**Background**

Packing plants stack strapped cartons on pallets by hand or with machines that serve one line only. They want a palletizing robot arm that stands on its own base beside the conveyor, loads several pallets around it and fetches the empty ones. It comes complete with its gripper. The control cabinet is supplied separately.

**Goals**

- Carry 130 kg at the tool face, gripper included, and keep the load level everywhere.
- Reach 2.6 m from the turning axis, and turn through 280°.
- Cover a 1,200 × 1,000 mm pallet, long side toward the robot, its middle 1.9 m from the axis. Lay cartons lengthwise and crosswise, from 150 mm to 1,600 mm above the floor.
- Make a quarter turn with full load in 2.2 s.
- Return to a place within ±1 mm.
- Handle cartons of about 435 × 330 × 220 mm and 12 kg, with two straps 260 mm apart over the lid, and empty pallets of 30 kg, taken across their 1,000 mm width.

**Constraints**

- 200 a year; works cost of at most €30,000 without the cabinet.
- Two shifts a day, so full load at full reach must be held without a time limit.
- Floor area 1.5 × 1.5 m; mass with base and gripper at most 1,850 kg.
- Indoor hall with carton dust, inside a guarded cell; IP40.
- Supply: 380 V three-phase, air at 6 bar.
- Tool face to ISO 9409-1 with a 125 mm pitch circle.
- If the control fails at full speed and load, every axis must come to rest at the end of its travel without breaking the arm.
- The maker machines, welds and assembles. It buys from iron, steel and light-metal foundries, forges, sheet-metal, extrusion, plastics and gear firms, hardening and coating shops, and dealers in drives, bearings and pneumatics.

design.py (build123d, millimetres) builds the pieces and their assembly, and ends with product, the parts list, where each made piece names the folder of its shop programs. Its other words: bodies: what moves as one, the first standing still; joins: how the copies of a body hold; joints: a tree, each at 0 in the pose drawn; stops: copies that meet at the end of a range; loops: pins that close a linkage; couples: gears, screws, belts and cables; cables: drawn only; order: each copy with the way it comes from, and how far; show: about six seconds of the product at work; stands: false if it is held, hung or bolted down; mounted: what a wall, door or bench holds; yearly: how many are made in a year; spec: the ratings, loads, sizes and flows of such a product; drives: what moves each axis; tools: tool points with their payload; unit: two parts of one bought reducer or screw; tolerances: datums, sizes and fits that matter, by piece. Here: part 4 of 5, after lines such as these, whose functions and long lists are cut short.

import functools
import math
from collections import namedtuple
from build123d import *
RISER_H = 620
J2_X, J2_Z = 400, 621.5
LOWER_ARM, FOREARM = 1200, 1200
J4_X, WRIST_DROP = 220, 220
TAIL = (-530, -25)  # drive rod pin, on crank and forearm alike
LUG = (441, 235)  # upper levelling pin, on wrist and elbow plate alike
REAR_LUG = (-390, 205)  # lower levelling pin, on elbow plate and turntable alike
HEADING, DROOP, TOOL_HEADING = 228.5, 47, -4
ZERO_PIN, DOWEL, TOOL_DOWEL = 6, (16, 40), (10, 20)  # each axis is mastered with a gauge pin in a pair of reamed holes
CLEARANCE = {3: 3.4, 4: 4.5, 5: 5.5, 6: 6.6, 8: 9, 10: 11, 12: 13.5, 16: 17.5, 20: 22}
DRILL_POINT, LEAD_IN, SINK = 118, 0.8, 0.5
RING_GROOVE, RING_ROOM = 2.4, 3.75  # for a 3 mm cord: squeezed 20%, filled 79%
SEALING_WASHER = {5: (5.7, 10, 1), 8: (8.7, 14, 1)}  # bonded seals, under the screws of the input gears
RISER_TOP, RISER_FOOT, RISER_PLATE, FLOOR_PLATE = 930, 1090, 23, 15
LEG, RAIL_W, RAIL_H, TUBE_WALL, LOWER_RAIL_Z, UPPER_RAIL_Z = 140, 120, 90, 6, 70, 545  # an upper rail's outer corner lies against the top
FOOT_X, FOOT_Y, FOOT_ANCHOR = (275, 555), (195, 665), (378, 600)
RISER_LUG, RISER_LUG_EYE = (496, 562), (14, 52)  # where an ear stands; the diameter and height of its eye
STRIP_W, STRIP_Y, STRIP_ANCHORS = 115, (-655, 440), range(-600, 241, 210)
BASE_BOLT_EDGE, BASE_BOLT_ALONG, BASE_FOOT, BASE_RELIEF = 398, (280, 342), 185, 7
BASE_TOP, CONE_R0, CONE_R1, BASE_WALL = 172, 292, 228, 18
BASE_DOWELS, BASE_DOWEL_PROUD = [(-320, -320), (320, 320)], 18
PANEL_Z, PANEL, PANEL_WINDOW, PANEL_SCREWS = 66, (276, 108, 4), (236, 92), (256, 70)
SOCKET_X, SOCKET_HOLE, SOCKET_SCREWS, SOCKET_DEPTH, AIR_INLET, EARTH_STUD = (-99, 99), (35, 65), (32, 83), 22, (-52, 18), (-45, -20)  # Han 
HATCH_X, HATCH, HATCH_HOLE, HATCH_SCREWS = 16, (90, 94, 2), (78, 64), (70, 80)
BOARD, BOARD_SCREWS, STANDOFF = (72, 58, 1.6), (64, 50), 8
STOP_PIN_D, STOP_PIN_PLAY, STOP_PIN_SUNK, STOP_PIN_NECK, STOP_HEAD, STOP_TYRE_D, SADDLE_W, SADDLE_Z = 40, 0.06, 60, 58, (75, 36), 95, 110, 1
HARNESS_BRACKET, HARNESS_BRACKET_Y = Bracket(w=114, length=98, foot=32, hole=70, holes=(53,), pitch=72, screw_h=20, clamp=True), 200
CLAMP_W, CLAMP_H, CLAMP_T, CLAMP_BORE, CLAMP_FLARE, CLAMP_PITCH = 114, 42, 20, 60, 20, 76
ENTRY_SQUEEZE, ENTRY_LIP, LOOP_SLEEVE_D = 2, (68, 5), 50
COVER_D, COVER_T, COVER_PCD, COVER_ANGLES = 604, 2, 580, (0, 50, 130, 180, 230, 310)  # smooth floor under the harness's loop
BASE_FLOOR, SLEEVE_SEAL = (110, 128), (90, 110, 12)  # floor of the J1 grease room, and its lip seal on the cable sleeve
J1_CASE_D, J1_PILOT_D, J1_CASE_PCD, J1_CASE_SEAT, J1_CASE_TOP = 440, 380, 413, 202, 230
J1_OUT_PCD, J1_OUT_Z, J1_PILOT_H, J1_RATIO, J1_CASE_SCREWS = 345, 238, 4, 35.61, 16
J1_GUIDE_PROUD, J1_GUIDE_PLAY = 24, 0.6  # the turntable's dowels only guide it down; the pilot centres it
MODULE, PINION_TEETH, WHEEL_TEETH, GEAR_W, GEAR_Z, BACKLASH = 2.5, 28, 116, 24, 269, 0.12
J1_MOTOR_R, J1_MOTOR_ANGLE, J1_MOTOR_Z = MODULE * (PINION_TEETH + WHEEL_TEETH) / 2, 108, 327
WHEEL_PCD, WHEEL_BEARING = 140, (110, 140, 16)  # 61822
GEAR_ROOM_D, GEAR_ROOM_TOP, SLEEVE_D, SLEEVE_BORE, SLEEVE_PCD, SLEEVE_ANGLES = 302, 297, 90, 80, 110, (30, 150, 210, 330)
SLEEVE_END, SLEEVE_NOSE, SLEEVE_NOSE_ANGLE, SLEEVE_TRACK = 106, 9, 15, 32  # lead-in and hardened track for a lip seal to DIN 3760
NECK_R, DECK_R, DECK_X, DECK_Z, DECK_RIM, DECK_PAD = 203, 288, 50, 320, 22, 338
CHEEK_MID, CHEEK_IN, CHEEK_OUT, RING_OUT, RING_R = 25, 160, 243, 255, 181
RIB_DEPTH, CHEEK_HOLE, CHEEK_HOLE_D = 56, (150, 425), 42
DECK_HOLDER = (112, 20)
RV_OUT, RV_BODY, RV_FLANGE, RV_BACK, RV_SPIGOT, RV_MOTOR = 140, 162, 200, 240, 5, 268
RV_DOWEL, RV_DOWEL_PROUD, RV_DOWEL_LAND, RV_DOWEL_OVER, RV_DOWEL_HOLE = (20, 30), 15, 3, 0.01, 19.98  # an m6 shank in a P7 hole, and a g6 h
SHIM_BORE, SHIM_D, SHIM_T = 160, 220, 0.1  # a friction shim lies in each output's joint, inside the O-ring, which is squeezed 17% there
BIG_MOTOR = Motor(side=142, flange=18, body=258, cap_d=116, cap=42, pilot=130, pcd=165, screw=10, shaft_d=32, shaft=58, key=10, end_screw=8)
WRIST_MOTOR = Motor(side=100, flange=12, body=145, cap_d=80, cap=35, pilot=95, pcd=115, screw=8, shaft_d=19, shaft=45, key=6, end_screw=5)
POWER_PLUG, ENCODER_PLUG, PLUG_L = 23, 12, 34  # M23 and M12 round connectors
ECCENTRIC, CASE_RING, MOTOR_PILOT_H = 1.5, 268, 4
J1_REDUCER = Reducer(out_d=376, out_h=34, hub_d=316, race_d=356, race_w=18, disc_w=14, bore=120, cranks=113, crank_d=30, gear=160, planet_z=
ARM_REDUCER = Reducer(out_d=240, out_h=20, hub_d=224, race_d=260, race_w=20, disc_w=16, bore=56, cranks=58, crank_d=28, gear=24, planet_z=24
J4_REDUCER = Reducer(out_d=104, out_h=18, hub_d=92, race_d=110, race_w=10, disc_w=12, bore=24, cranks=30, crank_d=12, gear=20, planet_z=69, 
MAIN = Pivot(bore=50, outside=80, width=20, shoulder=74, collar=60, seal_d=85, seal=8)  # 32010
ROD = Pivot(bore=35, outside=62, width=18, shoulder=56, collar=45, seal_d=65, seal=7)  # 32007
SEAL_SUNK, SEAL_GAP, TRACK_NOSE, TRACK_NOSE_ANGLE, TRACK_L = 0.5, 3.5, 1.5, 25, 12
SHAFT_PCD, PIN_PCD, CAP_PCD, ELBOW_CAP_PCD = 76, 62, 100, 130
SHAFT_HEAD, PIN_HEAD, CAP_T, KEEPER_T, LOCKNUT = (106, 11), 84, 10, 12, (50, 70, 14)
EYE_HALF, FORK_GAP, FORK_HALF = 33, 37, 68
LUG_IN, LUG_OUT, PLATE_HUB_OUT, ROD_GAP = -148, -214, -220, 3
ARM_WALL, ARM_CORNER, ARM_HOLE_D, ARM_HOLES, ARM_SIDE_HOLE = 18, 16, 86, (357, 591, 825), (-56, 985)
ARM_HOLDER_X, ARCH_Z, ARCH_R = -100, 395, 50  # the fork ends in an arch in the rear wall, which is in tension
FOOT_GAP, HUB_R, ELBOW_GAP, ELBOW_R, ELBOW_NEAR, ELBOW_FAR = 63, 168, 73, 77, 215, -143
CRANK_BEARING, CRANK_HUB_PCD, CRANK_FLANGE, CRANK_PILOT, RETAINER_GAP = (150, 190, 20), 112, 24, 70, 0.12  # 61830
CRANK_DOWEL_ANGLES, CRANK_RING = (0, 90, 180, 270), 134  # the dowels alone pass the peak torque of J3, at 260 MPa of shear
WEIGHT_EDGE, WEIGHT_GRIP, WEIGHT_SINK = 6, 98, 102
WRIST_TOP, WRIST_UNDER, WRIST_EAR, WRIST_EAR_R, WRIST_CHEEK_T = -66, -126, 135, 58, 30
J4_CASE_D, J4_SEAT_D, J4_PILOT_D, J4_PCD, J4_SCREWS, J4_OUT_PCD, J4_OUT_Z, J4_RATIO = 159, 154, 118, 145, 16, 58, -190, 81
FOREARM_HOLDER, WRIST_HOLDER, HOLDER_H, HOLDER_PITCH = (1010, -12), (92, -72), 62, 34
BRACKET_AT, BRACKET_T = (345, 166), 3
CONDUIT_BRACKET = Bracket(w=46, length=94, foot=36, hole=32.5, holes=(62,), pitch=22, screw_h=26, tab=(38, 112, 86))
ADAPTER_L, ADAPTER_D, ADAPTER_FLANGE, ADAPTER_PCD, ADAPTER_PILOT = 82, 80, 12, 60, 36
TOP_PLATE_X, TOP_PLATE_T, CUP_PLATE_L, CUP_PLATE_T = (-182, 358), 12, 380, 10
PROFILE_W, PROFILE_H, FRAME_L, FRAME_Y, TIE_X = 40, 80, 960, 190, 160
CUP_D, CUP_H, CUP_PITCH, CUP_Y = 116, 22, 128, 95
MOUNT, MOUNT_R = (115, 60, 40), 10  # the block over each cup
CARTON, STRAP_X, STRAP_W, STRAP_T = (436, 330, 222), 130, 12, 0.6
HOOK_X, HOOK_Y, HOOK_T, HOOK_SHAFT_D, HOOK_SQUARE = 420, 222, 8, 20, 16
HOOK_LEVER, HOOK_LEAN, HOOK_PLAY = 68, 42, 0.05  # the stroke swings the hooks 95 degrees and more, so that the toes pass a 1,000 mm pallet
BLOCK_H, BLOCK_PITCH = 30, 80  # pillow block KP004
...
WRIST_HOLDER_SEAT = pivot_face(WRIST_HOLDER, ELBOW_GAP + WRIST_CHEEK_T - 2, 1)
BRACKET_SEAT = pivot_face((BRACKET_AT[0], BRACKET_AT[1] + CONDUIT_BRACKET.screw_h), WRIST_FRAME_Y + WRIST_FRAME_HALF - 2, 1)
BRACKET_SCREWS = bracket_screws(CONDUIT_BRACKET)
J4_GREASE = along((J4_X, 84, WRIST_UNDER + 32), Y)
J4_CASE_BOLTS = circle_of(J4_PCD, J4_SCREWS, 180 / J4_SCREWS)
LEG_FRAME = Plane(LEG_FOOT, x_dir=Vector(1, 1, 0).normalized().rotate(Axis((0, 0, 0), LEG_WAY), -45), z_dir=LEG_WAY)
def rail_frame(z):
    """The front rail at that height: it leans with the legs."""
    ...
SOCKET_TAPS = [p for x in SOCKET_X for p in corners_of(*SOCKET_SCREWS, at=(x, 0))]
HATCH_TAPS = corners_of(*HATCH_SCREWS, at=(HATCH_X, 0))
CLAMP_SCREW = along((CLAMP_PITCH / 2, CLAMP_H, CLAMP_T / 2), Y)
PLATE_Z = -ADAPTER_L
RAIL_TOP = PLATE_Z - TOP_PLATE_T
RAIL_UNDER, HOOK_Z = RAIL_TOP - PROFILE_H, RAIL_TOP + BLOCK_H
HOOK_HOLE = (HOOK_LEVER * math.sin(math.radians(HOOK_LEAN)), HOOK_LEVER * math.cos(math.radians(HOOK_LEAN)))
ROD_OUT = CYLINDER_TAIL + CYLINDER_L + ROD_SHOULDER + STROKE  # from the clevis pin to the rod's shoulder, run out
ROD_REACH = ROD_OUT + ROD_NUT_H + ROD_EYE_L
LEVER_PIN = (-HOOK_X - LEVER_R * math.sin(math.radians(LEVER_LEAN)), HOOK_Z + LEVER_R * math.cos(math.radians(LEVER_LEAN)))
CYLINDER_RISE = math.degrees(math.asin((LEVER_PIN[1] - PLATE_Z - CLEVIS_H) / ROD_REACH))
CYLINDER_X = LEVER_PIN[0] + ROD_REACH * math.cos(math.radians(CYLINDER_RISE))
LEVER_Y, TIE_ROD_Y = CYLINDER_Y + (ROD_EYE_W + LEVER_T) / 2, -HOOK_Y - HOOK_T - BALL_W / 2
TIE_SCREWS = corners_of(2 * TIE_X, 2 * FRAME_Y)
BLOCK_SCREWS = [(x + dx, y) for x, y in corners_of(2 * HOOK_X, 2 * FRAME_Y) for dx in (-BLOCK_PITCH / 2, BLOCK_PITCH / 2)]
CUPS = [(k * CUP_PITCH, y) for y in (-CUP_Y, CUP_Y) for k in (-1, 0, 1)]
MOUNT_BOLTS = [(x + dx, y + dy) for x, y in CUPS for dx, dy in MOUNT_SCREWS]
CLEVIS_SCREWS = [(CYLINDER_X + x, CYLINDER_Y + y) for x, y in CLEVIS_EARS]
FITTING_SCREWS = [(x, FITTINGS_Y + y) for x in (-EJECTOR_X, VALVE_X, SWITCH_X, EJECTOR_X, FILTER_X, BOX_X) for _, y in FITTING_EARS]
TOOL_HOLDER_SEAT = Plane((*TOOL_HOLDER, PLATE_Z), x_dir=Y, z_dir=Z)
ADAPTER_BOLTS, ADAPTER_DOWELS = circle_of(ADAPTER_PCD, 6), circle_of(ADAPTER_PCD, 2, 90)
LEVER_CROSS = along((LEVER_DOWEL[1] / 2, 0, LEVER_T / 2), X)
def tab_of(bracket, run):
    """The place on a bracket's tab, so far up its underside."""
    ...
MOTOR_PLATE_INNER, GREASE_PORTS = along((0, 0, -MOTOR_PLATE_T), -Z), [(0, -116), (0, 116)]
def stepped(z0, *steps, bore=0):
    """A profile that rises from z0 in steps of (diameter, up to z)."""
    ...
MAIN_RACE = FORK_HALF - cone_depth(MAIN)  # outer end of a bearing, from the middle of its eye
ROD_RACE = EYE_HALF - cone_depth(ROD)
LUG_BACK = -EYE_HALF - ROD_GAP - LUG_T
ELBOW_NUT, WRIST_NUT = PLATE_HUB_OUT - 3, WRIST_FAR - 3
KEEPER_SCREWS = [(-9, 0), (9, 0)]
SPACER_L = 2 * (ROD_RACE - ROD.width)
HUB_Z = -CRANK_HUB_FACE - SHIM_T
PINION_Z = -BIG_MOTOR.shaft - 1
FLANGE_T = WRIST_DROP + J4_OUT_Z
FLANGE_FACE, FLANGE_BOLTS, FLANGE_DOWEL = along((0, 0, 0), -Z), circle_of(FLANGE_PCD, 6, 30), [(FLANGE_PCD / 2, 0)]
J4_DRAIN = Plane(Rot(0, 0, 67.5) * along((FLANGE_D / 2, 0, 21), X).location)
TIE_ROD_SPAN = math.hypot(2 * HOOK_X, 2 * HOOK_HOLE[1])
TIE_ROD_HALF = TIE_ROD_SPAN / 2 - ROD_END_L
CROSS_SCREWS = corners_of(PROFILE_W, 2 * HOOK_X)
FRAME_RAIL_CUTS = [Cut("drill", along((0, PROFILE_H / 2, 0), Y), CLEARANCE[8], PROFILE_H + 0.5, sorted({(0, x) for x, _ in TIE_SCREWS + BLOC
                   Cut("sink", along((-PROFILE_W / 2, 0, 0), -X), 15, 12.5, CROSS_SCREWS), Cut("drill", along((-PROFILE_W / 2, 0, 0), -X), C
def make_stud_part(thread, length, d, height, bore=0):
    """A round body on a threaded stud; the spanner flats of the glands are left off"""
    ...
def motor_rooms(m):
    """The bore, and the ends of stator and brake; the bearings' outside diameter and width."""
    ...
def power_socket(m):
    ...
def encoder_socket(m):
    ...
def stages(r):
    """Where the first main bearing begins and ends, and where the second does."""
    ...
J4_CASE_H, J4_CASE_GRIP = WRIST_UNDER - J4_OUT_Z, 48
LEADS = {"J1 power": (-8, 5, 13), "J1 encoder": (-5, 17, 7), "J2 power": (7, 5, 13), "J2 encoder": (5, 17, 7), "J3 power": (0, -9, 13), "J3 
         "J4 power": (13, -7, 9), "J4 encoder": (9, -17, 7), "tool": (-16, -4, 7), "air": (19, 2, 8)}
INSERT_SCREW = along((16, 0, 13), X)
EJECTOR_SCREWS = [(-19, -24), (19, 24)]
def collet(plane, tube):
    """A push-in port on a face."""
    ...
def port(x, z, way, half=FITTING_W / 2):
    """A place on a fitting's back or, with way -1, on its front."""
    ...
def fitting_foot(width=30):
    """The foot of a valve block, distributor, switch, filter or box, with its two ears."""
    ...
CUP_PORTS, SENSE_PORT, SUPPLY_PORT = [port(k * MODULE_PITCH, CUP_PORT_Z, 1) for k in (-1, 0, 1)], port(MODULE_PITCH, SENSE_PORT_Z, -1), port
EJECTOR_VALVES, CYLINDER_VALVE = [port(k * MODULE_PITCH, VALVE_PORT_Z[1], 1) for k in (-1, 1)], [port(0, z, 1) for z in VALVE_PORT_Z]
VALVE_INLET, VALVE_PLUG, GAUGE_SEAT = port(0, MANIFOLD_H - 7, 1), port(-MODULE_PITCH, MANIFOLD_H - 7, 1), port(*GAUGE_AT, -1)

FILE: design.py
def make_valve_block():
    """Three valves with their coils on a manifold, and a regulator across their front."""
    with BuildPart() as part:
        add(fitting_foot())
        extrude(outline(corners_of(MANIFOLD_W, FITTING_W, 3)), MANIFOLD_H)
        with BuildSketch(level(MANIFOLD_H)), GridLocations(MODULE_PITCH, 0, 3, 1):
            RectangleRounded(MODULE_PITCH - 2, FITTING_W, 1.5)
        extrude(amount=VALVE_H - MANIFOLD_H)
        with BuildSketch(level(VALVE_H)):
            with Locations((0, 16)), GridLocations(MODULE_PITCH, 0, 3, 1):
                RectangleRounded(MODULE_PITCH - 4, 30, 4)
            with Locations((0, 15 - FITTING_W / 2)):
                RectangleRounded(MANIFOLD_W, 30, 4)
        extrude(amount=COIL_H - VALVE_H)
        fillet(part.edges().group_by(Axis.Z)[-1], 2)
        add(turned([(0, 0), (10, 0), (9, 8, 2), (0, 8)], Plane((-GAUGE_AT[0], 15 - FITTING_W / 2, COIL_H))))  # the regulator's knob
        add([*(collet(plane, 6) for plane in EJECTOR_VALVES + CYLINDER_VALVE), collet(VALVE_INLET, 8), collet(VALVE_PLUG, 5)])
        add(rod(10, -10, 0, GAUGE_SEAT), mode=Mode.SUBTRACT)
    return part.part


def make_pressure_gauge():
    with BuildPart() as part:
        add(make_stud_part(10, 8, GAUGE_D, 12))
        with BuildSketch(level(12)):
            Circle(GAUGE_D / 2 - 3)
        extrude(amount=-1, mode=Mode.SUBTRACT)
        with BuildSketch(level(11)):
            with PolarLocations(GAUGE_D / 2 - 5, 11, 135, 270, endpoint=True):
                Rectangle(2, 0.5)
            Rectangle(10, 0.8, rotation=-63)
        extrude(amount=-0.3, mode=Mode.SUBTRACT)
    return part.part


SWITCH_PORTS, SWITCH_PLUG = [port(way * 8, SENSE_PORT_Z + 8, -1) for way in (-1, 1)], port(0, SWITCH_Z[0] - 12, 1)


def make_vacuum_switch():
    """A head with a display and two keys, on a block with a port for each circuit."""
    low, high = SWITCH_Z
    face = port(0, (low + high) / 2, -1)
    with BuildPart() as part:
        add(fitting_foot(SWITCH_W - 4))
        extrude(outline(corners_of(SWITCH_W, FITTING_W, 1)), low - 4)
        extrude(outline(corners_of(SWITCH_W - 10, 24, 3, (0, 18 - FITTING_W / 2))), low)
        extrude(outline(corners_of(SWITCH_W, high - low, 4), face), -36)
        extrude(outline(corners_of(SWITCH_W - 8, 14, 1, (0, -6)), face), -1, mode=Mode.SUBTRACT)
        add([*(rod(5, -1, 1, port(x, low + 9, -1)) for x in (-6, 6)), *(collet(plane, 4) for plane in (*SWITCH_PORTS, SWITCH_PLUG))])
    return part.part


FILTER_INLET, FILTER_OUTLET = (port(way * (FILTER_L - FILTER_HEAD) / 2, FILTER_Z, way, FILTER_D / 2 + 3) for way in (-1, 1))


def make_air_filter():
    """A ribbed bowl that lies between two heads, on a saddle."""
    half = FILTER_L / 2 - FILTER_HEAD
    with BuildPart() as part:
        add(fitting_foot())
        extrude(outline([(-26, 0), (26, 0), (16, FILTER_Z), (-16, FILTER_Z)], Plane.YZ), 11, both=True)
        axis = along((0, 0, FILTER_Z), X)
        add([rod(FILTER_D, -half, half, axis), *(rod(FILTER_D + 3, x - 2, x + 2, axis) for x in (-32, -20, 20, 32))])
        for way in (1, -1):
            extrude(outline(corners_of(FILTER_D + 6, FILTER_D + 6, 14), axis.offset(way * half)), way * FILTER_HEAD)
        ends = part.faces().sort_by(Axis.X)
        fillet(ends[0].edges() + ends[-1].edges(), 3)
        add([collet(FILTER_INLET, 12), collet(FILTER_OUTLET, 8)])
    return part.part


BOX_ENTRY, BOX_AIR, BOX_PLUGS = port(0, BOX_ENTRY_Z, 1), port(0, BOX_AIR_Z, -1), [along((0, y, BOX_H + BOX_SOCKET_H - PORT_L), Z) for y in BOX_SOCKETS]


def make_junction_box():
    """With a screwed lid that carries three sockets, and the air's way out in front."""
    with BuildPart() as part:
        add(fitting_foot())
        extrude(outline(corners_of(BOX_W, FITTING_W, 5)), BOX_H)
        fillet(part.faces().sort_by(Axis.Z)[-1].edges(), 2)
        with BuildSketch(level(BOX_H - BOX_LID)):
            Rectangle(BOX_W + 2, FITTING_W + 2)
            RectangleRounded(BOX_W - 2, FITTING_W - 2, 4, mode=Mode.SUBTRACT)
        extrude(amount=1, mode=Mode.SUBTRACT)
        with Locations(level(BOX_H)), GridLocations(BOX_W - 13, FITTING_W - 13, 2, 2):
            Cylinder(3, 1.5, align=ON_PLANE)
        add([collet(BOX_AIR, 12), *(shape for plane in BOX_PLUGS for shape in (rod(13, PORT_L - BOX_SOCKET_H, 0, plane), collet(plane, 5)))])
        add(rod(GLAND_THREAD, -14, 0, BOX_ENTRY), mode=Mode.SUBTRACT)
    return part.part


def make_probe():
    """A height probe that hangs by its tab under a nut."""
    with BuildPart() as part:
        with BuildSketch():
            SlotCenterPoint((0, 17), (0, 0), 22)
            Circle(CLEARANCE[8] / 2, mode=Mode.SUBTRACT)
        extrude(amount=-2)
        add(turned(stepped(-90, (22, -84), (10, -30), (16, 24)), Plane((0, 34, 0))))
    return part.part


def make_carton():
    """With its two straps, which bite into the lid."""
    with BuildPart() as part:
        Box(*CARTON, align=(Align.CENTER, Align.CENTER, Align.MAX))
        fillet(part.edges(), 4)
        with BuildSketch(Plane.YZ.offset(-STRAP_X), Plane.YZ.offset(STRAP_X)):
            RectangleRounded(CARTON[1] + 2 * STRAP_T, CARTON[2] + STRAP_T, 4, align=(Align.CENTER, Align.MAX))
        extrude(amount=STRAP_W / 2, both=True)
    return part.part


# ---------------------------------------------------------------- Where each copy stands, in the order of assembly

FLOOR = Location()
BASE = Pos(0, 0, RISER_H)
TABLE = BASE * Rot(0, 0, HEADING)
ARM = TABLE * Pos(J2_X, 0, J2_Z)
CRANK = ARM * Rot(0, DROOP, 0)
PLATE = ARM * Pos(0, 0, LOWER_ARM)
FORE = PLATE * Rot(0, DROOP, 0)
HAND = FORE * Pos(FOREARM, 0, 0) * Rot(0, -DROOP, 0)
TOOL = HAND * Pos(J4_X, 0, -WRIST_DROP) * Rot(0, 0, TOOL_HEADING - HEADING)
OVER = Rot(180, 0, 0)

PLACES, BODIES, JOINS = {}, {"frame": []}, []


def spot(place, *point):
    return list((place * Pos(*(point or (0, 0, 0)))).position)


def aim(place, way=Z):
    return list((place * Pos(*way)).position - place.position)

def fit(piece, body, *places):
    """Adds copies of a piece to a body, and gives their names."""
    first = len(PLACES.setdefault(piece, [])) + 1
    names = [f"{piece}-{first + k}" for k in range(len(places))]
    PLACES[piece] += places
    BODIES.setdefault(body, []).extend(names)
    return names


def join(names, others, how):
    JOINS.extend([name, other, how] for name in names for other in others)
    return names


def put(names, place=None, way=Z, travel=150):
    return {"put": names, **({"from": aim(place, way), "travel": travel} if place else {})}


def group(name, steps, place, way=Z, travel=300):
    return [{"group": name, "steps": steps}, put(["@" + name], place, way, travel)]


def screws(size, length, body, seat, points=((0, 0),), rise=0):
    return put(fit(f"Screw M{size}x{length}", body, *(seat * Pos(x, y, rise) for x, y in points)), seat, Z, length + 10)


def sealed_screws(size, length, body, seat, points=((0, 0),), rise=0):
    washers = fit(f"Sealing washer M{size}", body, *(seat * Pos(x, y, rise) for x, y in points))
    return [put(washers, seat, Z, 30), screws(size, length, body, seat, points, rise + SEALING_WASHER[size][2])]


def dowels(size, body, seat, points, proud, into):
    """Dowels that are pressed into a copy, and stand so far out of its face."""
    return put(join(fit(f"Dowel {size[0]}x{size[1]}", body, *(seat * Pos(x, y, proud - size[1]) for x, y in points)), [into], "press"), seat, Z, size[1] + 10)


def diamond_pin(body, seat, into):
    """The pin in a reducer's output, with its lands along the bolt circle."""
    return put(join(fit("Diamond pin", body, seat * Pos(*RV_DOWELS[0], RV_DOWEL_PROUD - RV_DOWEL[1])), [into], "press"), seat, Z, RV_DOWEL[1] + 10)


def drain_plug(body, seat):
    return put(fit("Drain plug", body, lifted(seat, -2)), seat, Z, 20)


def on(place, plane):
    return place * plane.location


def lifted(place, z):
    return place * Pos(0, 0, z)


def riser():
    quarters = [Rot(0, 0, 90 * k) for k in range(4)]
    legs = fit("Riser leg", "frame", *(on(q, LEG_FRAME) for q in quarters))
    upper = fit("Upper rail", "frame", *(on(q, rail_frame(UPPER_RAIL_Z)) for q in quarters))
    lower = fit("Lower rail", "frame", *(on(q, rail_frame(LOWER_RAIL_Z)) for q in quarters))
    corners = [lifted(FLOOR, FLOOR_PLATE) * OVER, FLOOR, lifted(quarters[2], FLOOR_PLATE) * OVER, quarters[2]]
    feet = fit("Riser foot", "frame", *corners)
    lugs = fit("Riser lug", "frame", *(Pos(i * RISER_LUG[0], j * RISER_LUG[1] + i * HOOK_T / 2, FLOOR_PLATE) * Rot(0, 0, 90 - 90 * i) * Rot(90, 0, 0) for i, j in ((1, -1), (1, 1), (-1, 1), (-1, -1))))
    strip_x = FOOT_X[1] + STRIP_W / 2
    strips = fit("Floor strip", "frame", Pos(strip_x, 0, 0), Pos(-strip_x, 0, 0))
    top = join(fit("Riser top", "frame", lifted(BASE, -RISER_PLATE)), legs + upper, "weld")  # one MAG seam all round the outside, which fills the groove at the rails' corners
    for k in range(4):  # 6 mm MAG fillet welds; each leg is welded all round to its foot before the lower rails cover the inner seams
        join([upper[k], lower[k]], [legs[k], legs[k - 1]], "weld")
        join([legs[k], lugs[k], strips[k // 2]], [feet[k]], "weld")
    anchors = corners_of(2 * FOOT_ANCHOR[0], 2 * FOOT_ANCHOR[1]) + [(x, y) for x in (strip_x, -strip_x) for y in STRIP_ANCHORS]
    return [*group("riser", [put(legs), put(upper, FLOOR, -Z, 620), put(feet, FLOOR, -Z), *(put([rail], q, -Y, 300) for rail, q in zip(lower, quarters)),
                             put(strips, FLOOR, -Z), put(lugs, FLOOR), put(top, FLOOR)], FLOOR),
            put(fit("Floor anchor", "frame", *(Pos(x, y, FLOOR_PLATE) for x, y in anchors)), FLOOR), dowels(DOWEL, "frame", BASE, BASE_DOWELS, BASE_DOWEL_PROUD, top[0])]


PANEL_AT = lifted(on(BASE, PANEL_FACE), PANEL[2])
HATCH_AT = PANEL_AT * Pos(HATCH_X, 0, 0)
EARTH = PANEL_AT * Pos(*EARTH_STUD, -PANEL[2]) * OVER
BOARD_AT = lifted(HATCH_AT, HATCH[2] - STANDOFF) * OVER
HARNESS_BRACKET_AT = on(BASE, Plane((0, HARNESS_BRACKET_Y, BASE_FLOOR[0]), x_dir=-X, z_dir=-Y))
BASE_CLAMP, DECK_CLAMP = HARNESS_BRACKET_AT * Pos(0, HARNESS_BRACKET.holes[0], -CLAMP_T), lifted(TABLE, DECK_PAD + 8)


def harness_clamp(name, body, place, turn=0, way=Z):
    """It is closed round the leads first, and then bolted on."""
    halves = [place, place * Rot(0, 0, 180)]
    shells = fit("Harness clamp", body, *halves)
    insert = join(fit("Cable entry", body, place * Rot(0, 0, turn)), shells, "clamp")
    return group(name, [put(insert), *(put([shell], half, Y, 60) for shell, half in zip(shells, halves)), *(screws(6, 60, body, on(half, CLAMP_SCREW)) for half in halves)], place, way, 60)


def base():
    casting, inlet, seal = fit("Base", "frame", BASE), PANEL_AT * Pos(*AIR_INLET), lifted(BASE, BASE_FLOOR[1]) * OVER
    bracket = [put(fit("Harness bracket", "frame", HARNESS_BRACKET_AT)), *harness_clamp("base clamp", "frame", BASE_CLAMP, -90, -Z),
               screws(6, 30, "frame", BASE_CLAMP, SLEEVE_BOLTS, CLAMP_T + BRACKET_T), nuts(6, "frame", BASE_CLAMP, SLEEVE_BOLTS)]
    pin_at, grub = on(BASE, STOP_PIN_SEAT), on(BASE, STOP_PIN_SCREW.offset((STOP_PIN_D - STOP_PIN_PLAY - SADDLE_W) / 2 + 30))
    pin = fit("Stop pin", "frame", pin_at)
    hatch = fit("Battery hatch", "frame", HATCH_AT)
    standoffs = join(fit("Standoff", "frame", *(HATCH_AT * Pos(x, y, HATCH[2]) * OVER for x, y in corners_of(*BOARD_SCREWS))), hatch, "press")
    return [*group("base", [put(casting), *group("harness bracket", bracket, BASE, -Z, 150), screws(6, 12, "frame", on(BASE, HARNESS_SEAT), bracket_screws(HARNESS_BRACKET), BRACKET_T)], BASE),
            screws(20, 40, "frame", BASE, BASE_BOLTS, BASE_BOLT_SEAT), drain_plug("frame", on(BASE, J1_DRAIN)),
            put(join(fit("Sleeve seal", "frame", seal), casting, "press"), BASE), o_ring(J1_PILOT_D, "frame", lifted(BASE, BASE_TOP), 1),
            put(pin, BASE), put(fit("Stop pin screw", "frame", grub), grub, Z, 45), put(join(fit("Stop tyre", "frame", lifted(pin_at, STOP_PIN_NECK)), pin, "glue"), BASE, Z, 50),
            *group("connector panel", [put(fit("Connector panel", "frame", on(BASE, PANEL_FACE))), put(fit("Earth stud", "frame", PANEL_AT * Pos(*EARTH_STUD)), PANEL_AT),
                                       *(put(fit(piece, "frame", lifted(EARTH, z)), EARTH, Z, 20) for piece, z in (("Lock washer", 0), ("Earth lug", 0.7), ("Nut M6", 1.5))),
                                       put(fit("Air inlet", "frame", inlet), inlet), put(fit("Thin nut M16", "frame", lifted(inlet, -PANEL[2]) * OVER), inlet, -Z, 20)], PANEL_AT),
            put(fit("Lock washer", "frame", *(PANEL_AT * Pos(*point) for point in corners_of(*PANEL_SCREWS))), PANEL_AT, Z, 20),  # they carry the earth through the paint to the base
            screws(6, 12, "frame", PANEL_AT, corners_of(*PANEL_SCREWS), 0.7),
            put(fit("Power socket", "frame", PANEL_AT * Pos(SOCKET_X[0], 0) * Rot(0, 0, 180)) + fit("Signal socket", "frame", PANEL_AT * Pos(SOCKET_X[1], 0)), PANEL_AT),
            screws(4, 8, "frame", PANEL_AT, SOCKET_TAPS, 4),
            *group("battery hatch", [put(hatch), put(standoffs, HATCH_AT, Z, 20), put(fit("Battery board", "frame", BOARD_AT), BOARD_AT, Z, 20),
                                     screws(3, 6, "frame", BOARD_AT, corners_of(*BOARD_SCREWS), BOARD[2])], PANEL_AT, Z, 100),
            screws(4, 6, "frame", PANEL_AT, HATCH_TAPS, HATCH[2])]


def base_cover():
    """It goes on from below, once the harness is in."""
    seat = on(BASE, COVER_SEAT)
    return [put(fit("Base cover", "frame", seat), seat, Z, 250), screws(6, 12, "frame", seat, COVER_SCREWS, COVER_T)]


def motor(kind, m, axis, body, seat):
    """All parts of one servo motor."""
    _, stator_end, _, _, _ = motor_rooms(m)
    return (fit(f"{kind} housing", body, seat) + fit(f"{kind} stator", body, seat) + fit(f"{kind} bearing", body, lifted(seat, 2), lifted(seat, stator_end + 4))
            + fit(f"{kind} brake", body, seat) + fit(f"{kind} encoder", body, seat) + fit(f"{kind} rotor", f"{axis} rotor", seat))


def mount_motor(m, axis, body, seat, steps, aside=-X):
    power, encoder = on(seat, power_socket(m)), on(seat, encoder_socket(m))
    return [*group(f"{axis} motor", steps, seat), screws(m.screw, 5 * round((m.flange + 18) / 5), body, seat, circle_of(m.pcd, 4, 45), m.flange),
            {"put": fit("Power plug", body, power), "path": [aim(power, Z * 15), aim(seat, aside * 200)]}, put(fit("Encoder plug", body, encoder), encoder, Z, 20)]


def reducer(kind, r, case_body, case, body, output):
    """Case, main bearings, carrier, discs and crankshafts of one reducer."""
    first, discs, second, _ = stages(r)
    return (fit(f"{kind} case", case_body, case) + fit(f"{kind} main bearing", case_body, lifted(case, first), lifted(case, second)) + fit(f"{kind} carrier", body, output)
            + fit(f"{kind} disc", body, lifted(output, discs + 1 + r.disc_w / 2), lifted(output, second - 1 - r.disc_w / 2) * OVER)
            + fit(f"{kind} crankshaft", body, *(output * Pos(*point) for point in circle_of(2 * r.cranks, 3))))


def o_ring(bore, body, face, way):
    return put(fit(f"O ring {bore}", body, lifted(face, -way * (RING_GROOVE - 1.5))), face, Z * way, 20)


def stop_buffers(body, link, pieces, planes):
    return [put(fit(piece, body, on(link, plane)), on(link, plane), Z, 30) for piece, plane in zip(pieces, planes)]


J1_MOTOR = on(TABLE, J1_MOTOR_SEAT) * Rot(0, 0, 180)
J2_MOTOR, J3_MOTOR = on(TABLE, shoulder(RV_MOTOR, 1)), on(TABLE, shoulder(RV_MOTOR, -1)) * Rot(0, 0, 180)
J4_MOTOR = on(HAND, J4_MOTOR_SEAT) * Rot(0, 0, 90)


def axis_1():
    output, case = on(TABLE * Rot(0, 0, J1_MOTOR_ANGLE), J1_OUTPUT), on(BASE, J1_OUTPUT)
    wheel_at, bearing = TABLE * Rot(0, 0, J1_MOTOR_ANGLE + 180 / WHEEL_TEETH), lifted(TABLE, GEAR_ROOM_TOP)
    wheel, table, shaft_end = fit("Centre gear", "centre gear", wheel_at), fit("Turntable", "turntable", TABLE), lifted(J1_MOTOR, PINION_Z) * OVER
    sleeve = fit("Cable sleeve", "turntable", lifted(TABLE, DECK_PAD))
    return [put(reducer("J1 reducer", J1_REDUCER, "frame", case, "turntable", output) + fit("J1 reducer input", "centre gear", lifted(wheel_at, J1_OUT_Z) * OVER), BASE),
            screws(12, 50, "frame", BASE, J1_CASE_BOLTS, J1_CASE_SEAT), o_ring(J1_REDUCER.ring, "turntable", output, -1),
            put(wheel, BASE), screws(8, 25, "centre gear", wheel_at, circle_of(WHEEL_PCD, 6), GEAR_Z + GEAR_W - 8 - SINK),
            put(join(fit("Gear bearing inner", "centre gear", bearing), wheel, "press") + join(fit("Gear bearing outer", "turntable", bearing), table, "glue"), BASE),  # bearing retainer
            *group("turntable", [put(table), dowels(DOWEL, "turntable", on(TABLE, J1_OUTPUT), from_below(J1_GUIDES), J1_GUIDE_PROUD, table[0])], BASE),
            screws(16, 100, "turntable", TABLE, J1_OPEN_BOLTS, DECK_Z - 2),
            {"put": screws(16, 100, "turntable", TABLE, J1_HIDDEN_SEATS.points, DECK_Z - 2)["put"], "path": [aim(TABLE, Z * 110), aim(TABLE, X * -500)]}, o_ring(SLEEVE_D, "turntable", lifted(TABLE, DECK_PAD), 1),
            *group("cable sleeve", [put(sleeve), put(join(fit("Sleeve bush", "turntable", lifted(TABLE, SLEEVE_END) * OVER), sleeve, "press"), BASE, -Z, 30)], BASE, Z, 260),
            *harness_clamp("deck clamp", "turntable", DECK_CLAMP), screws(6, 40, "turntable", DECK_CLAMP, SLEEVE_BOLTS, CLAMP_T), *holder("turntable", TABLE, DECK_HOLDER_SEAT),
            *(put(join(fit("Grommet", "turntable", hole), table, "press"), hole, Z, 40) for hole in (on(TABLE, pivot_face(CHEEK_HOLE, CHEEK_MID + hand * CHEEK_IN, -hand)) for hand in (1, -1))),
            o_ring(BIG_MOTOR.pilot - 6, "turntable", lifted(J1_MOTOR, -MOTOR_PILOT_H), 1),
            put(fit("Grease plug", "turntable", *(TABLE * Pos(x, y, DECK_Z - 2) for x, y in J1_GREASE)), BASE, Z, 30),
            put(fit("Buffer", "turntable", *(on(TABLE, BUFFER_SEAT) * Pos(*point) for point in BUFFERS)), on(TABLE, BUFFER_SEAT), Z, 40),
            *stop_buffers("turntable", TABLE, ("Stop buffer", "Back buffer", "Forward buffer"), (J3_STOP_SEAT, *J2_STOP_SEATS)),
            *mount_motor(BIG_MOTOR, "J1", "turntable", J1_MOTOR, [put(motor("Axis motor", BIG_MOTOR, "J1", "turntable", J1_MOTOR)), put(fit("J1 pinion", "J1 rotor", J1_MOTOR), shaft_end),
                                                                   put(fit("Pinion washer", "J1 rotor", shaft_end), shaft_end), screws(8, 20, "J1 rotor", shaft_end, rise=4)])]


def shoulder_drive(axis, way, body, link, seat):
    case, output = on(TABLE, shoulder(RV_OUT, way)), on(link, pivot_face((0, 0), CHEEK_MID + way * RV_OUT, way))
    plate, gear = fit("Motor plate", "turntable", seat), lifted(seat, RV_OUT - RV_MOTOR)
    return [*group(f"{axis} reducer", [put(reducer("Arm reducer", ARM_REDUCER, "turntable", case, body, output)), o_ring(ARM_REDUCER.ring, body, output, -1),
                                        put(fit("Friction shim", body, lifted(output, -SHIM_T)), output, -Z, 20)], case),
            screws(16, 120 if way > 0 else 100, body, output, RV_OUT_BOLTS, stages(ARM_REDUCER)[3] - 16), o_ring(CASE_RING, "turntable", lifted(case, RV_BACK - RV_OUT), 1),
            put(plate, seat), screws(12, 80, "turntable", seat, RV_BOLTS, -10), put(join(fit("Gear seal", "turntable", lifted(seat, -18)), plate, "press"), seat, Z, 40),
            put(fit("Grease plug", "turntable", *(seat * Pos(*point) for point in GREASE_PORTS)), seat, Z, 30),
            *mount_motor(BIG_MOTOR, axis, "turntable", seat, [put(motor("Axis motor", BIG_MOTOR, axis, "turntable", seat)), put(fit("Arm reducer input", f"{axis} rotor", gear), seat, -Z),
                                                              *sealed_screws(8, 65, f"{axis} rotor", lifted(gear, ARM_REDUCER.planet_z) * OVER)])]


def holder(body, link, plane, lined=False):
    """It clamps a conduit or, with its rubber liner, the bare leads."""
    seat = on(link, plane)
    clamp, eye = fit("Cable holder", body, seat), on(seat, along((-10, 0, HOLDER_H), X))
    liner = [put(join(fit("Holder liner", body, eye), clamp, "press"), eye, -Z, 25)] if lined else []
    return [put(clamp, seat, Z, 250), {**screws(6, 16, body, seat, HOLDER_SCREWS, 6), "travel": 250}, *liner]


def axes_2_and_3():
    arm, hub_at = fit("Lower arm", "lower arm", ARM), on(CRANK, along((0, 0, 0), -Y))
    hub, bearing = fit("Crank hub", "crank", hub_at), lifted(hub_at, -CRANK_BEARING_Y - CRANK_BEARING[2])
    # The outer ring floats to the line of the two reducers as they are screwed up, and bearing retainer then holds it there.
    rings = join(fit("Crank bearing outer", "lower arm", bearing), arm, "glue") + join(fit("Crank bearing inner", "crank", bearing), hub, "press")
    crank, face = fit("Crank", "crank", CRANK), on(CRANK, CRANK_SEAT)
    output = on(ARM, J2_OUTPUT)
    return [*group("lower arm", [put(arm), diamond_pin("lower arm", output, arm[0]),
                                 *holder("lower arm", ARM, ARM_HOLDER_SEAT), *stop_buffers("lower arm", ARM, ("Stop buffer", "Rod buffer"), ARM_STOP_SEATS), drain_plug("lower arm", on(ARM, J2_DRAIN)),
                                 put(rings, hub_at), *group("crank", [put(crank), drain_plug("crank", on(CRANK, J3_DRAIN))], CRANK, -X, 500), o_ring(CRANK_RING, "crank", face, 1),
                                 dowels(DOWEL, "crank", face, CRANK_DOWELS, DOWEL[1] / 2, crank[0]),
                                 *group("crank hub", [put(hub), diamond_pin("crank", lifted(hub_at, HUB_Z), hub[0])], hub_at, Z, 150),
                                 screws(16, 65, "crank", hub_at, CRANK_BOLTS, HUB_Z - 16 - SINK)], ARM * Rot(0, -4, 0), X, 900),
            *shoulder_drive("J2", 1, "lower arm", ARM, J2_MOTOR), *shoulder_drive("J3", -1, "crank", CRANK, J3_MOTOR)]


def bearing_pair(kind, pivot, centre, half, housing, body, pin_body):
    """Two tapered roller bearings back to back. The seals go in last, when the pair has been measured; a plastic plug keeps a rod's spacer in line until the pin pushes it out."""
    rings, seals = [], []
    for face in (centre, centre * OVER):
        race = lifted(face, half - cone_depth(pivot) - pivot.width)
        rings.append(put(join(fit(f"{kind} bearing cup", body, race), housing, "press") + fit(f"{kind} bearing cone", pin_body, race), face, Z, 60))
        seals.append(put(join(fit(f"{kind} seal", body, lifted(face, half - SEAL_SUNK - pivot.seal)), housing, "press"), face, Z, 30))
    if pivot is ROD:
        rings.insert(1, put(fit("Bearing spacer", pin_body, lifted(centre, -SPACER_L / 2)), centre, -Z, 60))
    return rings + seals


def eyed(piece, body, place, kind, pivot, half, eyes, ports):
    """A link with the bearings in its eyes; each eye is (x, y, z, the body of its pin). An eye's vent plug comes out while it is greased, so that no seal is lifted."""
    link = fit(piece, body, place)
    steps = [put(link), *(step for x, y, z, pin_body in eyes for step in bearing_pair(kind, pivot, on(place, along((x, y, z), Y)), half, link, body, pin_body))]
    for nipple, vent in ((on(place, nipple), on(place, vent)) for nipple, vent in ports):
        steps += [put(fit("Grease nipple", body, nipple), nipple, Z, 20), put(fit("Vent plug", body, vent), vent, Z, 20)]
    return steps


def locknut(body, centre, y, cap_body, cap):
    return [put(fit("Locknut", body, lifted(centre, y) * OVER), centre, -Z, 40), put(fit("Nut cap", cap_body, cap), cap, Z, 50), screws(6, 16, cap_body, cap, circle_of(CAP_PCD, 4), 6)]


def elbow():
    centre = on(PLATE, along((0, 0, 0), Y))
    return [*group("forearm", eyed("Forearm", "forearm", FORE, "Main", MAIN, FORK_HALF, [(0, 0, 0, "lower arm"), (FOREARM, 0, 0, "wrist")], [ELBOW_PORTS, WRIST_PORTS]), FORE, Z, 400),
            put(fit("Elbow shaft", "lower arm", centre), centre, Z, 480), screws(6, 20, "lower arm", centre, circle_of(SHAFT_PCD, 4), ELBOW_SEAT + SHAFT_HEAD[1] - 6 - SINK),
            put(fit("Elbow sleeve", "lower arm", lifted(centre, -MAIN_RACE) * OVER), centre, -Z, 200),
            *group("elbow plate", eyed("Elbow plate", "elbow plate", PLATE, "Main", MAIN, LUG_IN - PLATE_HUB_MID, [(0, PLATE_HUB_MID, 0, "lower arm")], [PLATE_PORTS]), centre, -Z),
            put(fit("Elbow collar", "lower arm", lifted(centre, PLATE_HUB_OUT + cone_depth(MAIN)) * OVER), centre, -Z, 50),
            *locknut("lower arm", centre, ELBOW_NUT, "elbow plate", lifted(centre, PLATE_HUB_OUT) * OVER),
            put(fit("Elbow cap", "lower arm", lifted(centre, ELBOW_NEAR)), centre, Z, 30), screws(6, 16, "lower arm", centre, circle_of(ELBOW_CAP_PCD, 4), ELBOW_NEAR + CAP_T - 6 - SINK)]


def fork_pin(body, link):
    centre = on(link, pivot_face(TAIL, 0, 1))
    return [put(fit("Pin cup", body, centre * OVER), centre, -Z, 55), put(fit("Fork pin", body, centre), centre),
            screws(6, 16, body, centre, circle_of(PIN_PCD, 4), FORK_HALF + CAP_T - 6 - SINK), screws(12, 30, body, centre * OVER, rise=FORK_HALF + 2)]


def levelling_rod(body, place, way, pin_bodies):
    """The rod with both pins in it goes into its two lugs at once; way is the side of the pins' heads."""
    ends = [(on(place, pivot_face(eye, 0, way)), pin_body) for eye, pin_body in zip(ROD_EYES, pin_bodies)]
    steps = eyed("Levelling rod", body, place, "Rod", ROD, EYE_HALF, [(x, 0, z, pin_body) for (x, z), pin_body in zip(ROD_EYES, pin_bodies)], ROD_PORTS)
    keepers = []
    for centre, pin_body in ends:
        back = lifted(centre, LUG_BACK) * OVER
        steps += [put(fit("Pin spacer", pin_body, lifted(centre, -ROD_RACE) * OVER), back, Z, 30), put(fit("Lug pin", pin_body, centre), centre)]
        keepers += [put(fit("Pin keeper", pin_body, back), back, Z, 20), screws(8, 20, pin_body, back, KEEPER_SCREWS, KEEPER_T - 8 - SINK)]
    return [*group(body, steps, place, Y * way, 75), *keepers]


DRIVE_ROD_AT = CRANK * Pos(TAIL[0], 0, TAIL[1]) * Rot(0, -DROOP, 0)
LOWER_ROD_AT = ARM * Pos(REAR_LUG[0], LUG_OUT - ROD_GAP - EYE_HALF, REAR_LUG[1])
UPPER_ROD_AT = PLATE * Pos(LUG[0], LUG_IN + ROD_GAP + EYE_HALF, LUG[1]) * Rot(0, 90 + DROOP, 0)


def rear_linkage():
    return [*group("drive rod", eyed("Drive rod", "drive rod", DRIVE_ROD_AT, "Rod", ROD, EYE_HALF, [(0, 0, 0, "crank"), (0, 0, LOWER_ARM, "forearm")], DRIVE_ROD_PORTS), CRANK * Rot(0, 22, 0), -X),
            *fork_pin("crank", CRANK), *fork_pin("forearm", FORE), *levelling_rod("lower rod", LOWER_ROD_AT, -1, ("turntable", "elbow plate")),
            put(fit("Counterweight", "crank", CRANK), CRANK, -X, 300), screws(16, 120, "crank", on(CRANK, WEIGHT_SEAT), WEIGHT_TAPS, WEIGHT_GRIP)]


BRACKET = HAND * Pos(BRACKET_AT[0], BRACKET_SEAT.origin.Y, BRACKET_AT[1])
GLANDS = [BRACKET * Pos(0, CONDUIT_BRACKET.holes[0]), BRACKET * tab_of(CONDUIT_BRACKET, CONDUIT_BRACKET.tab[2])]

def wrist():
    housing, centre = fit("Wrist housing", "wrist", HAND), on(HAND, along((0, 0, 0), Y))
    case, output, gear = HAND * Pos(J4_X, 0, J4_OUT_Z), lifted(TOOL, FLANGE_T), lifted(J4_MOTOR, J4_OUT_Z - WRIST_TOP)
    bench = [put(housing), o_ring(J4_PILOT_D, "wrist", on(HAND, J4_CASE_SEAT), 1), put(reducer("J4 reducer", J4_REDUCER, "wrist", case, "tool", output), HAND, -Z),
             screws(6, 60, "wrist", on(HAND, J4_CASE_SEAT), J4_CASE_BOLTS, J4_CASE_GRIP), o_ring(J4_REDUCER.ring, "tool", output, -1),
             put(join(fit("Wrist gear seal", "wrist", lifted(J4_MOTOR, -16)), housing, "press"), HAND, Z, 40), put(fit("Grease plug", "wrist", on(HAND, J4_GREASE)), HAND, Y, 30),
             *mount_motor(WRIST_MOTOR, "J4", "wrist", J4_MOTOR, [put(motor("Wrist motor", WRIST_MOTOR, "J4", "wrist", J4_MOTOR)), put(fit("J4 reducer input", "J4 rotor", gear), HAND, -Z),
                                                                 *sealed_screws(5, 20, "J4 rotor", lifted(gear, J4_REDUCER.planet_z) * OVER)], X),
             *group("tool flange", [put(fit("Tool flange", "tool", TOOL)), dowels(TOOL_DOWEL, "tool", on(TOOL, FLANGE_FACE), FLANGE_DOWEL, TOOL_DOWEL[1] / 2, "Tool flange-1")], TOOL, -Z, 150),
             screws(8, 30, "tool", on(TOOL, FLANGE_FACE), circle_of(J4_OUT_PCD, 8), -6 - 8 - SINK), drain_plug("tool", on(TOOL, J4_DRAIN))]
    return [*group("wrist", bench, HAND, -Z), put(fit("Wrist shaft", "wrist", centre), centre, Z, 380),
            screws(6, 20, "wrist", centre, circle_of(SHAFT_PCD, 4), WRIST_EAR + SHAFT_HEAD[1] - 6 - SINK), put(fit("Wrist sleeve", "wrist", lifted(centre, -MAIN_RACE) * OVER), centre, -Z, 200),
            *locknut("wrist", centre, WRIST_NUT, "wrist", lifted(centre, WRIST_FAR) * OVER), *levelling_rod("upper rod", UPPER_ROD_AT, 1, ("elbow plate", "wrist")),
            *holder("forearm", FORE, FOREARM_CLAMP_SEAT), *holder("forearm", FORE, FOREARM_HOLDER_SEAT, lined=True), *holder("wrist", HAND, WRIST_HOLDER_SEAT, lined=True),
            put(fit("Conduit bracket", "wrist", BRACKET), HAND, Y, 40), screws(6, 16, "wrist", on(HAND, BRACKET_SEAT), BRACKET_SCREWS, BRACKET_T),
            *(put(fit("Cable gland", "wrist", lifted(gland, BRACKET_T)), gland, Z, 30) for gland in GLANDS),
            *(put(fit(piece, "wrist", gland * OVER), gland, -Z, 15) for piece, gland in zip(("Gland nut", "Conduit socket"), GLANDS))]


LEFT_PIN, RIGHT_PIN = (-HOOK_X - HOOK_HOLE[0], HOOK_Z + HOOK_HOLE[1]), (HOOK_X - HOOK_HOLE[0], HOOK_Z - HOOK_HOLE[1])
CYLINDER = TOOL * Pos(CYLINDER_X, CYLINDER_Y, PLATE_Z + CLEVIS_H) * Rot(0, CYLINDER_RISE - 90, 0)
LEVER_AT = on(TOOL * Pos(-HOOK_X, 0, HOOK_Z), side(LEVER_Y + LEVER_T / 2)) * Rot(0, 0, LEVER_LEAN)
TIE_ROD = TOOL * Pos(-HOOK_HOLE[0], TIE_ROD_Y, HOOK_Z) * Rot(0, 90 + math.degrees(math.atan2(HOOK_HOLE[1], HOOK_X)), 0)
PROBE = (HOOK_X - BLOCK_PITCH / 2, -FRAME_Y)


def nuts(size, body, seat, points=((0, 0),), rise=0):
    return put(fit(f"Nut M{size}", body, *(seat * Pos(x, y, rise) * OVER for x, y in points)), seat, -Z, 12)


def hook_shaft(body, hand):
    """A shaft in two pillow blocks, with a hook on each square end. The left one first takes the cylinder's lever; the two are reamed together for their pin."""
    centre = on(TOOL, along((hand * HOOK_X, 0, HOOK_Z), -Y * hand)) * Rot(0, 0, 90 - 90 * hand)
    bench, ends = [put(fit("Hook shaft", body, centre))], []
    if hand < 0:
        bench += [put(fit("Hook lever", body, LEVER_AT), TOOL, -Y, 200), dowels(LEVER_DOWEL, body, on(LEVER_AT, LEVER_CROSS), [(0, 0)], 0, "Hook lever-1")]
    for way in (1, -1):
        collar = on(TOOL, Plane((hand * HOOK_X, way * FRAME_Y, HOOK_Z), x_dir=Z, z_dir=-Y * way))
        insert, grub = fit("Bearing insert", body, collar), on(collar, INSERT_SCREW.offset(-HOOK_PLAY / 2))
        bench += [put(fit("Pillow block", "tool", TOOL * Pos(hand * HOOK_X, way * FRAME_Y, RAIL_TOP)) + insert, TOOL, Y * way, 70), put(fit("Set screw", body, grub), grub, Z, 15)]
        end = on(TOOL, along((hand * HOOK_X, way * (HOOK_Y + HOOK_T), HOOK_Z), Y * way))
        ends += [put(fit("Hook", body, lifted(centre, -hand * way * (HOOK_Y + HOOK_T / 2) - HOOK_T / 2)), end, Z, 40), put(fit("Wide washer", body, end), end, Z, 20), screws(8, 20, body, end, rise=2)]
    pin = on(TOOL, pivot_face(RIGHT_PIN if hand > 0 else LEFT_PIN, TIE_ROD_Y, -1))
    pinning = [put(fit("Nut M10", body, lifted(pin, -BALL_W / 2 - HOOK_T) * OVER), TOOL, -Z * hand, 120), screws(10, 55, body, pin, rise=BALL_W / 2)]
    return group(body, bench, TOOL, Z, 150), ends, pinning


def gripper():
    under = lifted(TOOL, RAIL_UNDER - CUP_PLATE_T)
    mounts = [under * Pos(*cup) for cup in CUPS]
    rails = fit("Frame rail", "tool", *(TOOL * Rot(0, 0, turn) * Plane((0, -FRAME_Y, RAIL_TOP - PROFILE_H / 2), x_dir=Y, z_dir=X).location for turn in (0, 180)))
    cross = fit("Cross rail", "tool", *(TOOL * Rot(0, 0, turn) * Plane((0, -HOOK_X, RAIL_TOP - PROFILE_H / 2), x_dir=Y, z_dir=X).location for turn in (90, 270)))
    steps = [put(rails), put(cross, TOOL), *(screws(8, 50, "tool", on(rail, FRAME_RAIL_CUTS[1].plane), CROSS_SCREWS, -FRAME_RAIL_CUTS[1].depth) for rail in PLACES["Frame rail"]),
             put(fit("Gripper plate", "tool", lifted(TOOL, RAIL_TOP)), TOOL),
             *group("cup plate", [put(fit("Cup mount", "tool", *mounts)), put(fit("Cup fitting", "tool", *mounts[:-1]), TOOL, Z, 20), put(fit("Cup plate", "tool", under), TOOL, Z, 40),
                                  screws(6, 20, "tool", under, MOUNT_BOLTS, CUP_PLATE_T), put(fit("Cup branch", "tool", mounts[-1]), TOOL, Z, 40), put(fit("Suction cup", "tool", *(lifted(mount, -MOUNT[2]) for mount in mounts)), TOOL, -Z, 40)], TOOL, -Z),
             screws(8, 110, "tool", TOOL, TIE_SCREWS, PLATE_Z), nuts(8, "tool", under, TIE_SCREWS)]
    (left_blocks, left, left_pin), (right_blocks, right, right_pin) = hook_shaft("left hooks", -1), hook_shaft("right hooks", 1)
    steps += [*left_blocks, *right_blocks, screws(8, 100, "tool", TOOL, BLOCK_SCREWS, RAIL_TOP + 10), put(fit("Height probe", "tool", TOOL * Pos(*PROBE, RAIL_UNDER)), TOOL, -Z, 40),
              put(fit("Wide washer", "tool", *(TOOL * Pos(*p, RAIL_UNDER - 2) for p in BLOCK_SCREWS if p != PROBE)), TOOL, -Z, 20), nuts(8, "tool", TOOL, BLOCK_SCREWS, RAIL_UNDER - 2)]

    def rod_end(body, ball_body, place, kind="Rod end"):
        eye = place * Plane((0, 0, 0), x_dir=-Z, z_dir=Y).location
        return put(fit(kind, body, eye) + fit(f"{kind} ball", ball_body, eye), place, Z, 30)

    cylinder = fit("Cylinder clevis", "tool", TOOL * Pos(CYLINDER_X, CYLINDER_Y, PLATE_Z)) + fit("Cylinder barrel", "cylinder", CYLINDER) + fit("Cylinder piston", "piston", CYLINDER)
    eye, tie = on(TOOL, pivot_face(LEVER_PIN, CYLINDER_Y, -1)), lifted(TIE_ROD, TIE_ROD_HALF) * OVER
    rod_at = lifted(TIE_ROD, -TIE_ROD_HALF)
    bright_rod = [put(fit("Tie rod", "tie rod", rod_at)), put(fit("Nut M16", "tie rod", lifted(tie, TIE_BODY_L)), rod_at, Z, 50)]
    steps += [*group("hook cylinder", [put(cylinder), put(fit("Thin nut M12", "piston", lifted(CYLINDER, ROD_OUT)), CYLINDER, Z, 30),
                                       rod_end("piston", "left hooks", lifted(CYLINDER, ROD_REACH), "Rod eye")], TOOL), screws(6, 20, "tool", TOOL, CLEVIS_SCREWS, PLATE_Z + CLEVIS_FOOT),
              screws(12, 55, "left hooks", eye, rise=ROD_EYE_W / 2), {**nuts(12, "left hooks", eye, rise=-ROD_EYE_W / 2 - LEVER_T), "travel": 20}, *left, *right,
              *group("tie rod", [put(fit("Tie rod body", "tie rod", tie)), *group("bright rod", bright_rod, tie, Z, 50), rod_end("tie rod", "right hooks", lifted(TIE_ROD, TIE_ROD_SPAN / 2)),
                                 rod_end("tie rod", "left hooks", lifted(TIE_ROD * OVER, TIE_ROD_SPAN / 2))], TOOL, -Y, 60), *left_pin, *right_pin]

    def fitting(piece, *xs):
        return fit(piece, "tool", *(TOOL * Pos(x, FITTINGS_Y, PLATE_Z) for x in xs))

    steps += [put(fitting("Vacuum distributor", -EJECTOR_X, EJECTOR_X), TOOL),
              put(join(fit("Port plug", "tool", lifted(on(PLACES["Vacuum distributor"][1], CUP_PORTS[2]), PORT_L)), ["Vacuum distributor-2"], "press"), TOOL, Y, 20), put(fitting("Ejector", -EJECTOR_X, EJECTOR_X), TOOL),
              *(screws(4, 50, "tool", place, EJECTOR_SCREWS, DISTRIBUTOR_H + EJECTOR_H) for place in PLACES["Ejector"]),
              put(fitting("Valve block", VALVE_X) + fitting("Vacuum switch", SWITCH_X) + fitting("Air filter", FILTER_X) + fitting("Junction box", BOX_X), TOOL),
              screws(5, 16, "tool", TOOL, FITTING_SCREWS, PLATE_Z + FITTING_FOOT), put(fit("Pressure gauge", "tool", on(PLACES["Valve block"][0], GAUGE_SEAT)), TOOL, -Y, 20),
              put(fit("Conduit fitting", "tool", on(PLACES["Junction box"][0], BOX_ENTRY)), TOOL, Y, 20), *holder("tool", TOOL, TOOL_HOLDER_SEAT)]
    face = on(TOOL, FLANGE_FACE)
    return [*group("tool adapter", [put(fit("Tool adapter", "tool", TOOL)), dowels(TOOL_DOWEL, "tool", lifted(face, ADAPTER_L), ADAPTER_DOWELS, TOOL_DOWEL[1] / 2, "Tool adapter-1")], TOOL, -Z, 150),
            screws(10, 30, "tool", face, FLANGE_BOLTS, ADAPTER_FLANGE), *group("gripper", steps, TOOL, -Z),
            put(fit("Washer M8", "tool", *(face * Pos(x, y, -RAIL_TOP) for x, y in ADAPTER_BOLTS)), face, Z, 20), screws(8, 30, "tool", face, ADAPTER_BOLTS, 1.6 - RAIL_TOP),
            put(fit("Carton", "tool", lifted(under, -MOUNT[2] - CUP_H)), TOOL, -Z)]


ORDER = [*riser(), *base(), *axis_1(), *axes_2_and_3(), *elbow(), *rear_linkage(), *wrist(), *gripper(), *base_cover()]


def placed(piece, shape):
    return [place * shape for place in PLACES[piece]]


# ---------------------------------------------------------------- Harness

ORANGE_LEAD, BLACK_LEAD, GREY_LEAD, BLUE_TUBE = "#e07b2a plastic", "black rubber", "#d9d6d2 plastic", "#2f86d6 plastic"


def way(body, place, *stations):
    """Stations of a cable on one body: each a point and a heading there."""
    return [(body, Vector(spot(place, *point)), Vector(aim(place, Vector(heading).normalized()))) for point, heading in stations]


def lane(stations, across, u, v=0):
    """One cable's stations in a bundle, u and v off its middle."""
    across, last, moved = Vector(across), stations[0][2], []
    for body, at, heading in stations:
        across, last = across - (last + heading) * (across.dot(heading) / (1 + last.dot(heading))), heading
        moved.append((body, at + across * u + heading.cross(across) * v, heading))
    return moved


def cable(d, finish, *ways):
    return {"d": d, "finish": finish, "through": [[body, list(at), list(heading)] for stations in ways for body, at, heading in stations]}


def plugged(body, seat, socket):
    return way(body, on(seat, socket), ((0, 0, PLUG_L), -Z))


# Between the clamp in the base and the one on the deck the leads lie in a loop on the base's cover, in a braided sleeve that is tied to them at both clamps
# It leaves 1 m of each free, so that J1 twists them by 160 degrees a metre at most; they are straight when J1 is at its zero.
LOOP_Z, ENTRY_ENDS = BASE_RELIEF + LOOP_SLEEVE_D / 2 + 0.5, (-ENTRY_LIP[1], CLAMP_T + ENTRY_LIP[1])
BASE_LOOP = [*way("frame", BASE_CLAMP, *(((0, 0, z), Z) for z in ENTRY_ENDS)),
             *way("frame", BASE, ((105, 85, LOOP_Z + 2), (1, -0.2, -0.05)), ((215, -45, LOOP_Z), -Y), ((100, -195, LOOP_Z), -X), ((0, -85, LOOP_Z), Y), ((0, 0, SLEEVE_END + 12), Z))]


def from_panel(u, v, lead, depth=SOCKET_DEPTH):
    """From the back of the connector panel, round the base and up the sleeve of J1."""
    x, y, _ = LEADS[lead]
    return [*way("frame", PANEL_AT, ((u, v, -depth), -Z), ((u, v, -SOCKET_DEPTH - 8), -Z)), *lane(BASE_LOOP, Z, x, y), *way("turntable", DECK_CLAMP, *(((x, y, z), Z) for z in ENTRY_ENDS))]


def shoulder_cables(hand, seat, power, encoder):
    """Out through the hole in the cheek, and up to the plugs under the motor."""
    def hole(dz):
        return way("turntable", TABLE, *(((CHEEK_HOLE[0], CHEEK_MID + hand * w, CHEEK_HOLE[1] + dz), (lean, hand, 0)) for w, lean in ((CHEEK_IN, 0.3), (CHEEK_OUT, 0))))
    bight = way("turntable", TABLE, ((J2_X - 40, CHEEK_MID + hand * 490, 460), (1, 1.5 * hand, 0)))
    return [cable(13, ORANGE_LEAD, power, hole(6), plugged("turntable", seat, power_socket(BIG_MOTOR))),
            cable(7, BLACK_LEAD, encoder, hole(-7), bight, plugged("turntable", seat, encoder_socket(BIG_MOTOR)))]


# The arm's bundle runs in a conduit from the deck to the forearm's last hole, clamped on deck, lower arm and forearm. Bows in
# both arms straighten as the elbow opens, so that nothing slides in a holder, and a bight hangs under the wrist pivot.
ARM_CONDUIT = [
    *way("turntable", TABLE, ((*DECK_HOLDER, DECK_HOLDER_SEAT.origin.Z + HOLDER_H), X), ((335, 36, 505), (1, 0, 1.3))),
    *way("lower arm", ARM, ((25, 36, 130), Z), ((ARM_HOLDER_X + HOLDER_H, 0, ARM_HOLES[1]), Z), ((8, 32, 750), (0, 0.1, 1)), ((-79, -22, 997), (0.1, 0, 1)), ((54, -22, 1118), X)),
    *way("forearm", FORE, ((199, 8, 135), (1, 0.2, 0.6)), ((479, -20, 97), (1, -0.2, -0.1))), *way("forearm", on(FORE, FOREARM_CLAMP_SEAT), ((0, 0, HOLDER_H), X)),
    *way("forearm", FORE, ((820, 0, 4), X), ((915, 0, 46), (1, 0, 1.15))),
]
ARM_BUNDLE = [
    *ARM_CONDUIT,
    *way("forearm", FORE, ((925, 62, 122), (-0.2, 1, 0)), ((945, 123, 30), (0.4, 0, -1)), ((FOREARM_HOLDER[0], FOREARM_HOLDER_SEAT.origin.Y + HOLDER_H, FOREARM_HOLDER[1]), X)),
    *way("wrist", HAND, ((-55, 165, -95), (1, 0, -0.2)), ((WRIST_HOLDER[0], WRIST_HOLDER_SEAT.origin.Y + HOLDER_H, WRIST_HOLDER[1]), X)),
]
TOOL_CONDUIT = [*way("wrist", PLACES["Conduit socket"][0], ((0, 0, CONDUIT_END_L - CONDUIT_GRIP), Z), ((0, 0, CONDUIT_END_L), Z)), *way("wrist", HAND, ((275, 225, -55), (-0.75, 0.65, -0.62))),
                *way("tool", TOOL, ((480, -125, -25), (1, 0.25, -0.5)), ((620, 50, -90), Y), ((436, 202, -12), (-1, 0, 0.12)), ((362, 171, -12), (-1, -1, -0.15)), ((*TOOL_HOLDER, PLATE_Z + HOLDER_H), -Y)),
                *way("tool", PLACES["Conduit fitting"][0], ((0, 0, CONDUIT_END_L), -Z), ((0, 0, CONDUIT_END_L - CONDUIT_GRIP), -Z))]
TOOL_BUNDLE = [*way("wrist", HAND, ((245, 125, -43), (1, -0.4, 0.2)), ((360, -10, 30), (0.2, -1, 1))), *way("wrist", GLANDS[0], ((0, 0, -25), Z), ((0, 0, 68), Z), ((0, 42, 110), Y)),
               *way("wrist", GLANDS[1], ((0, 0, 44), -Z)), *TOOL_CONDUIT[1:-1], *way("tool", PLACES["Conduit fitting"][0], ((0, 0, -14), -Z))]


def arm_lane(u, v):
    return lane(way("turntable", TABLE, ((45, 8, 406), (1, 0.25, -0.1))) + ARM_BUNDLE, aim(TABLE, (-0.24, 0.97, 0)), u, v)
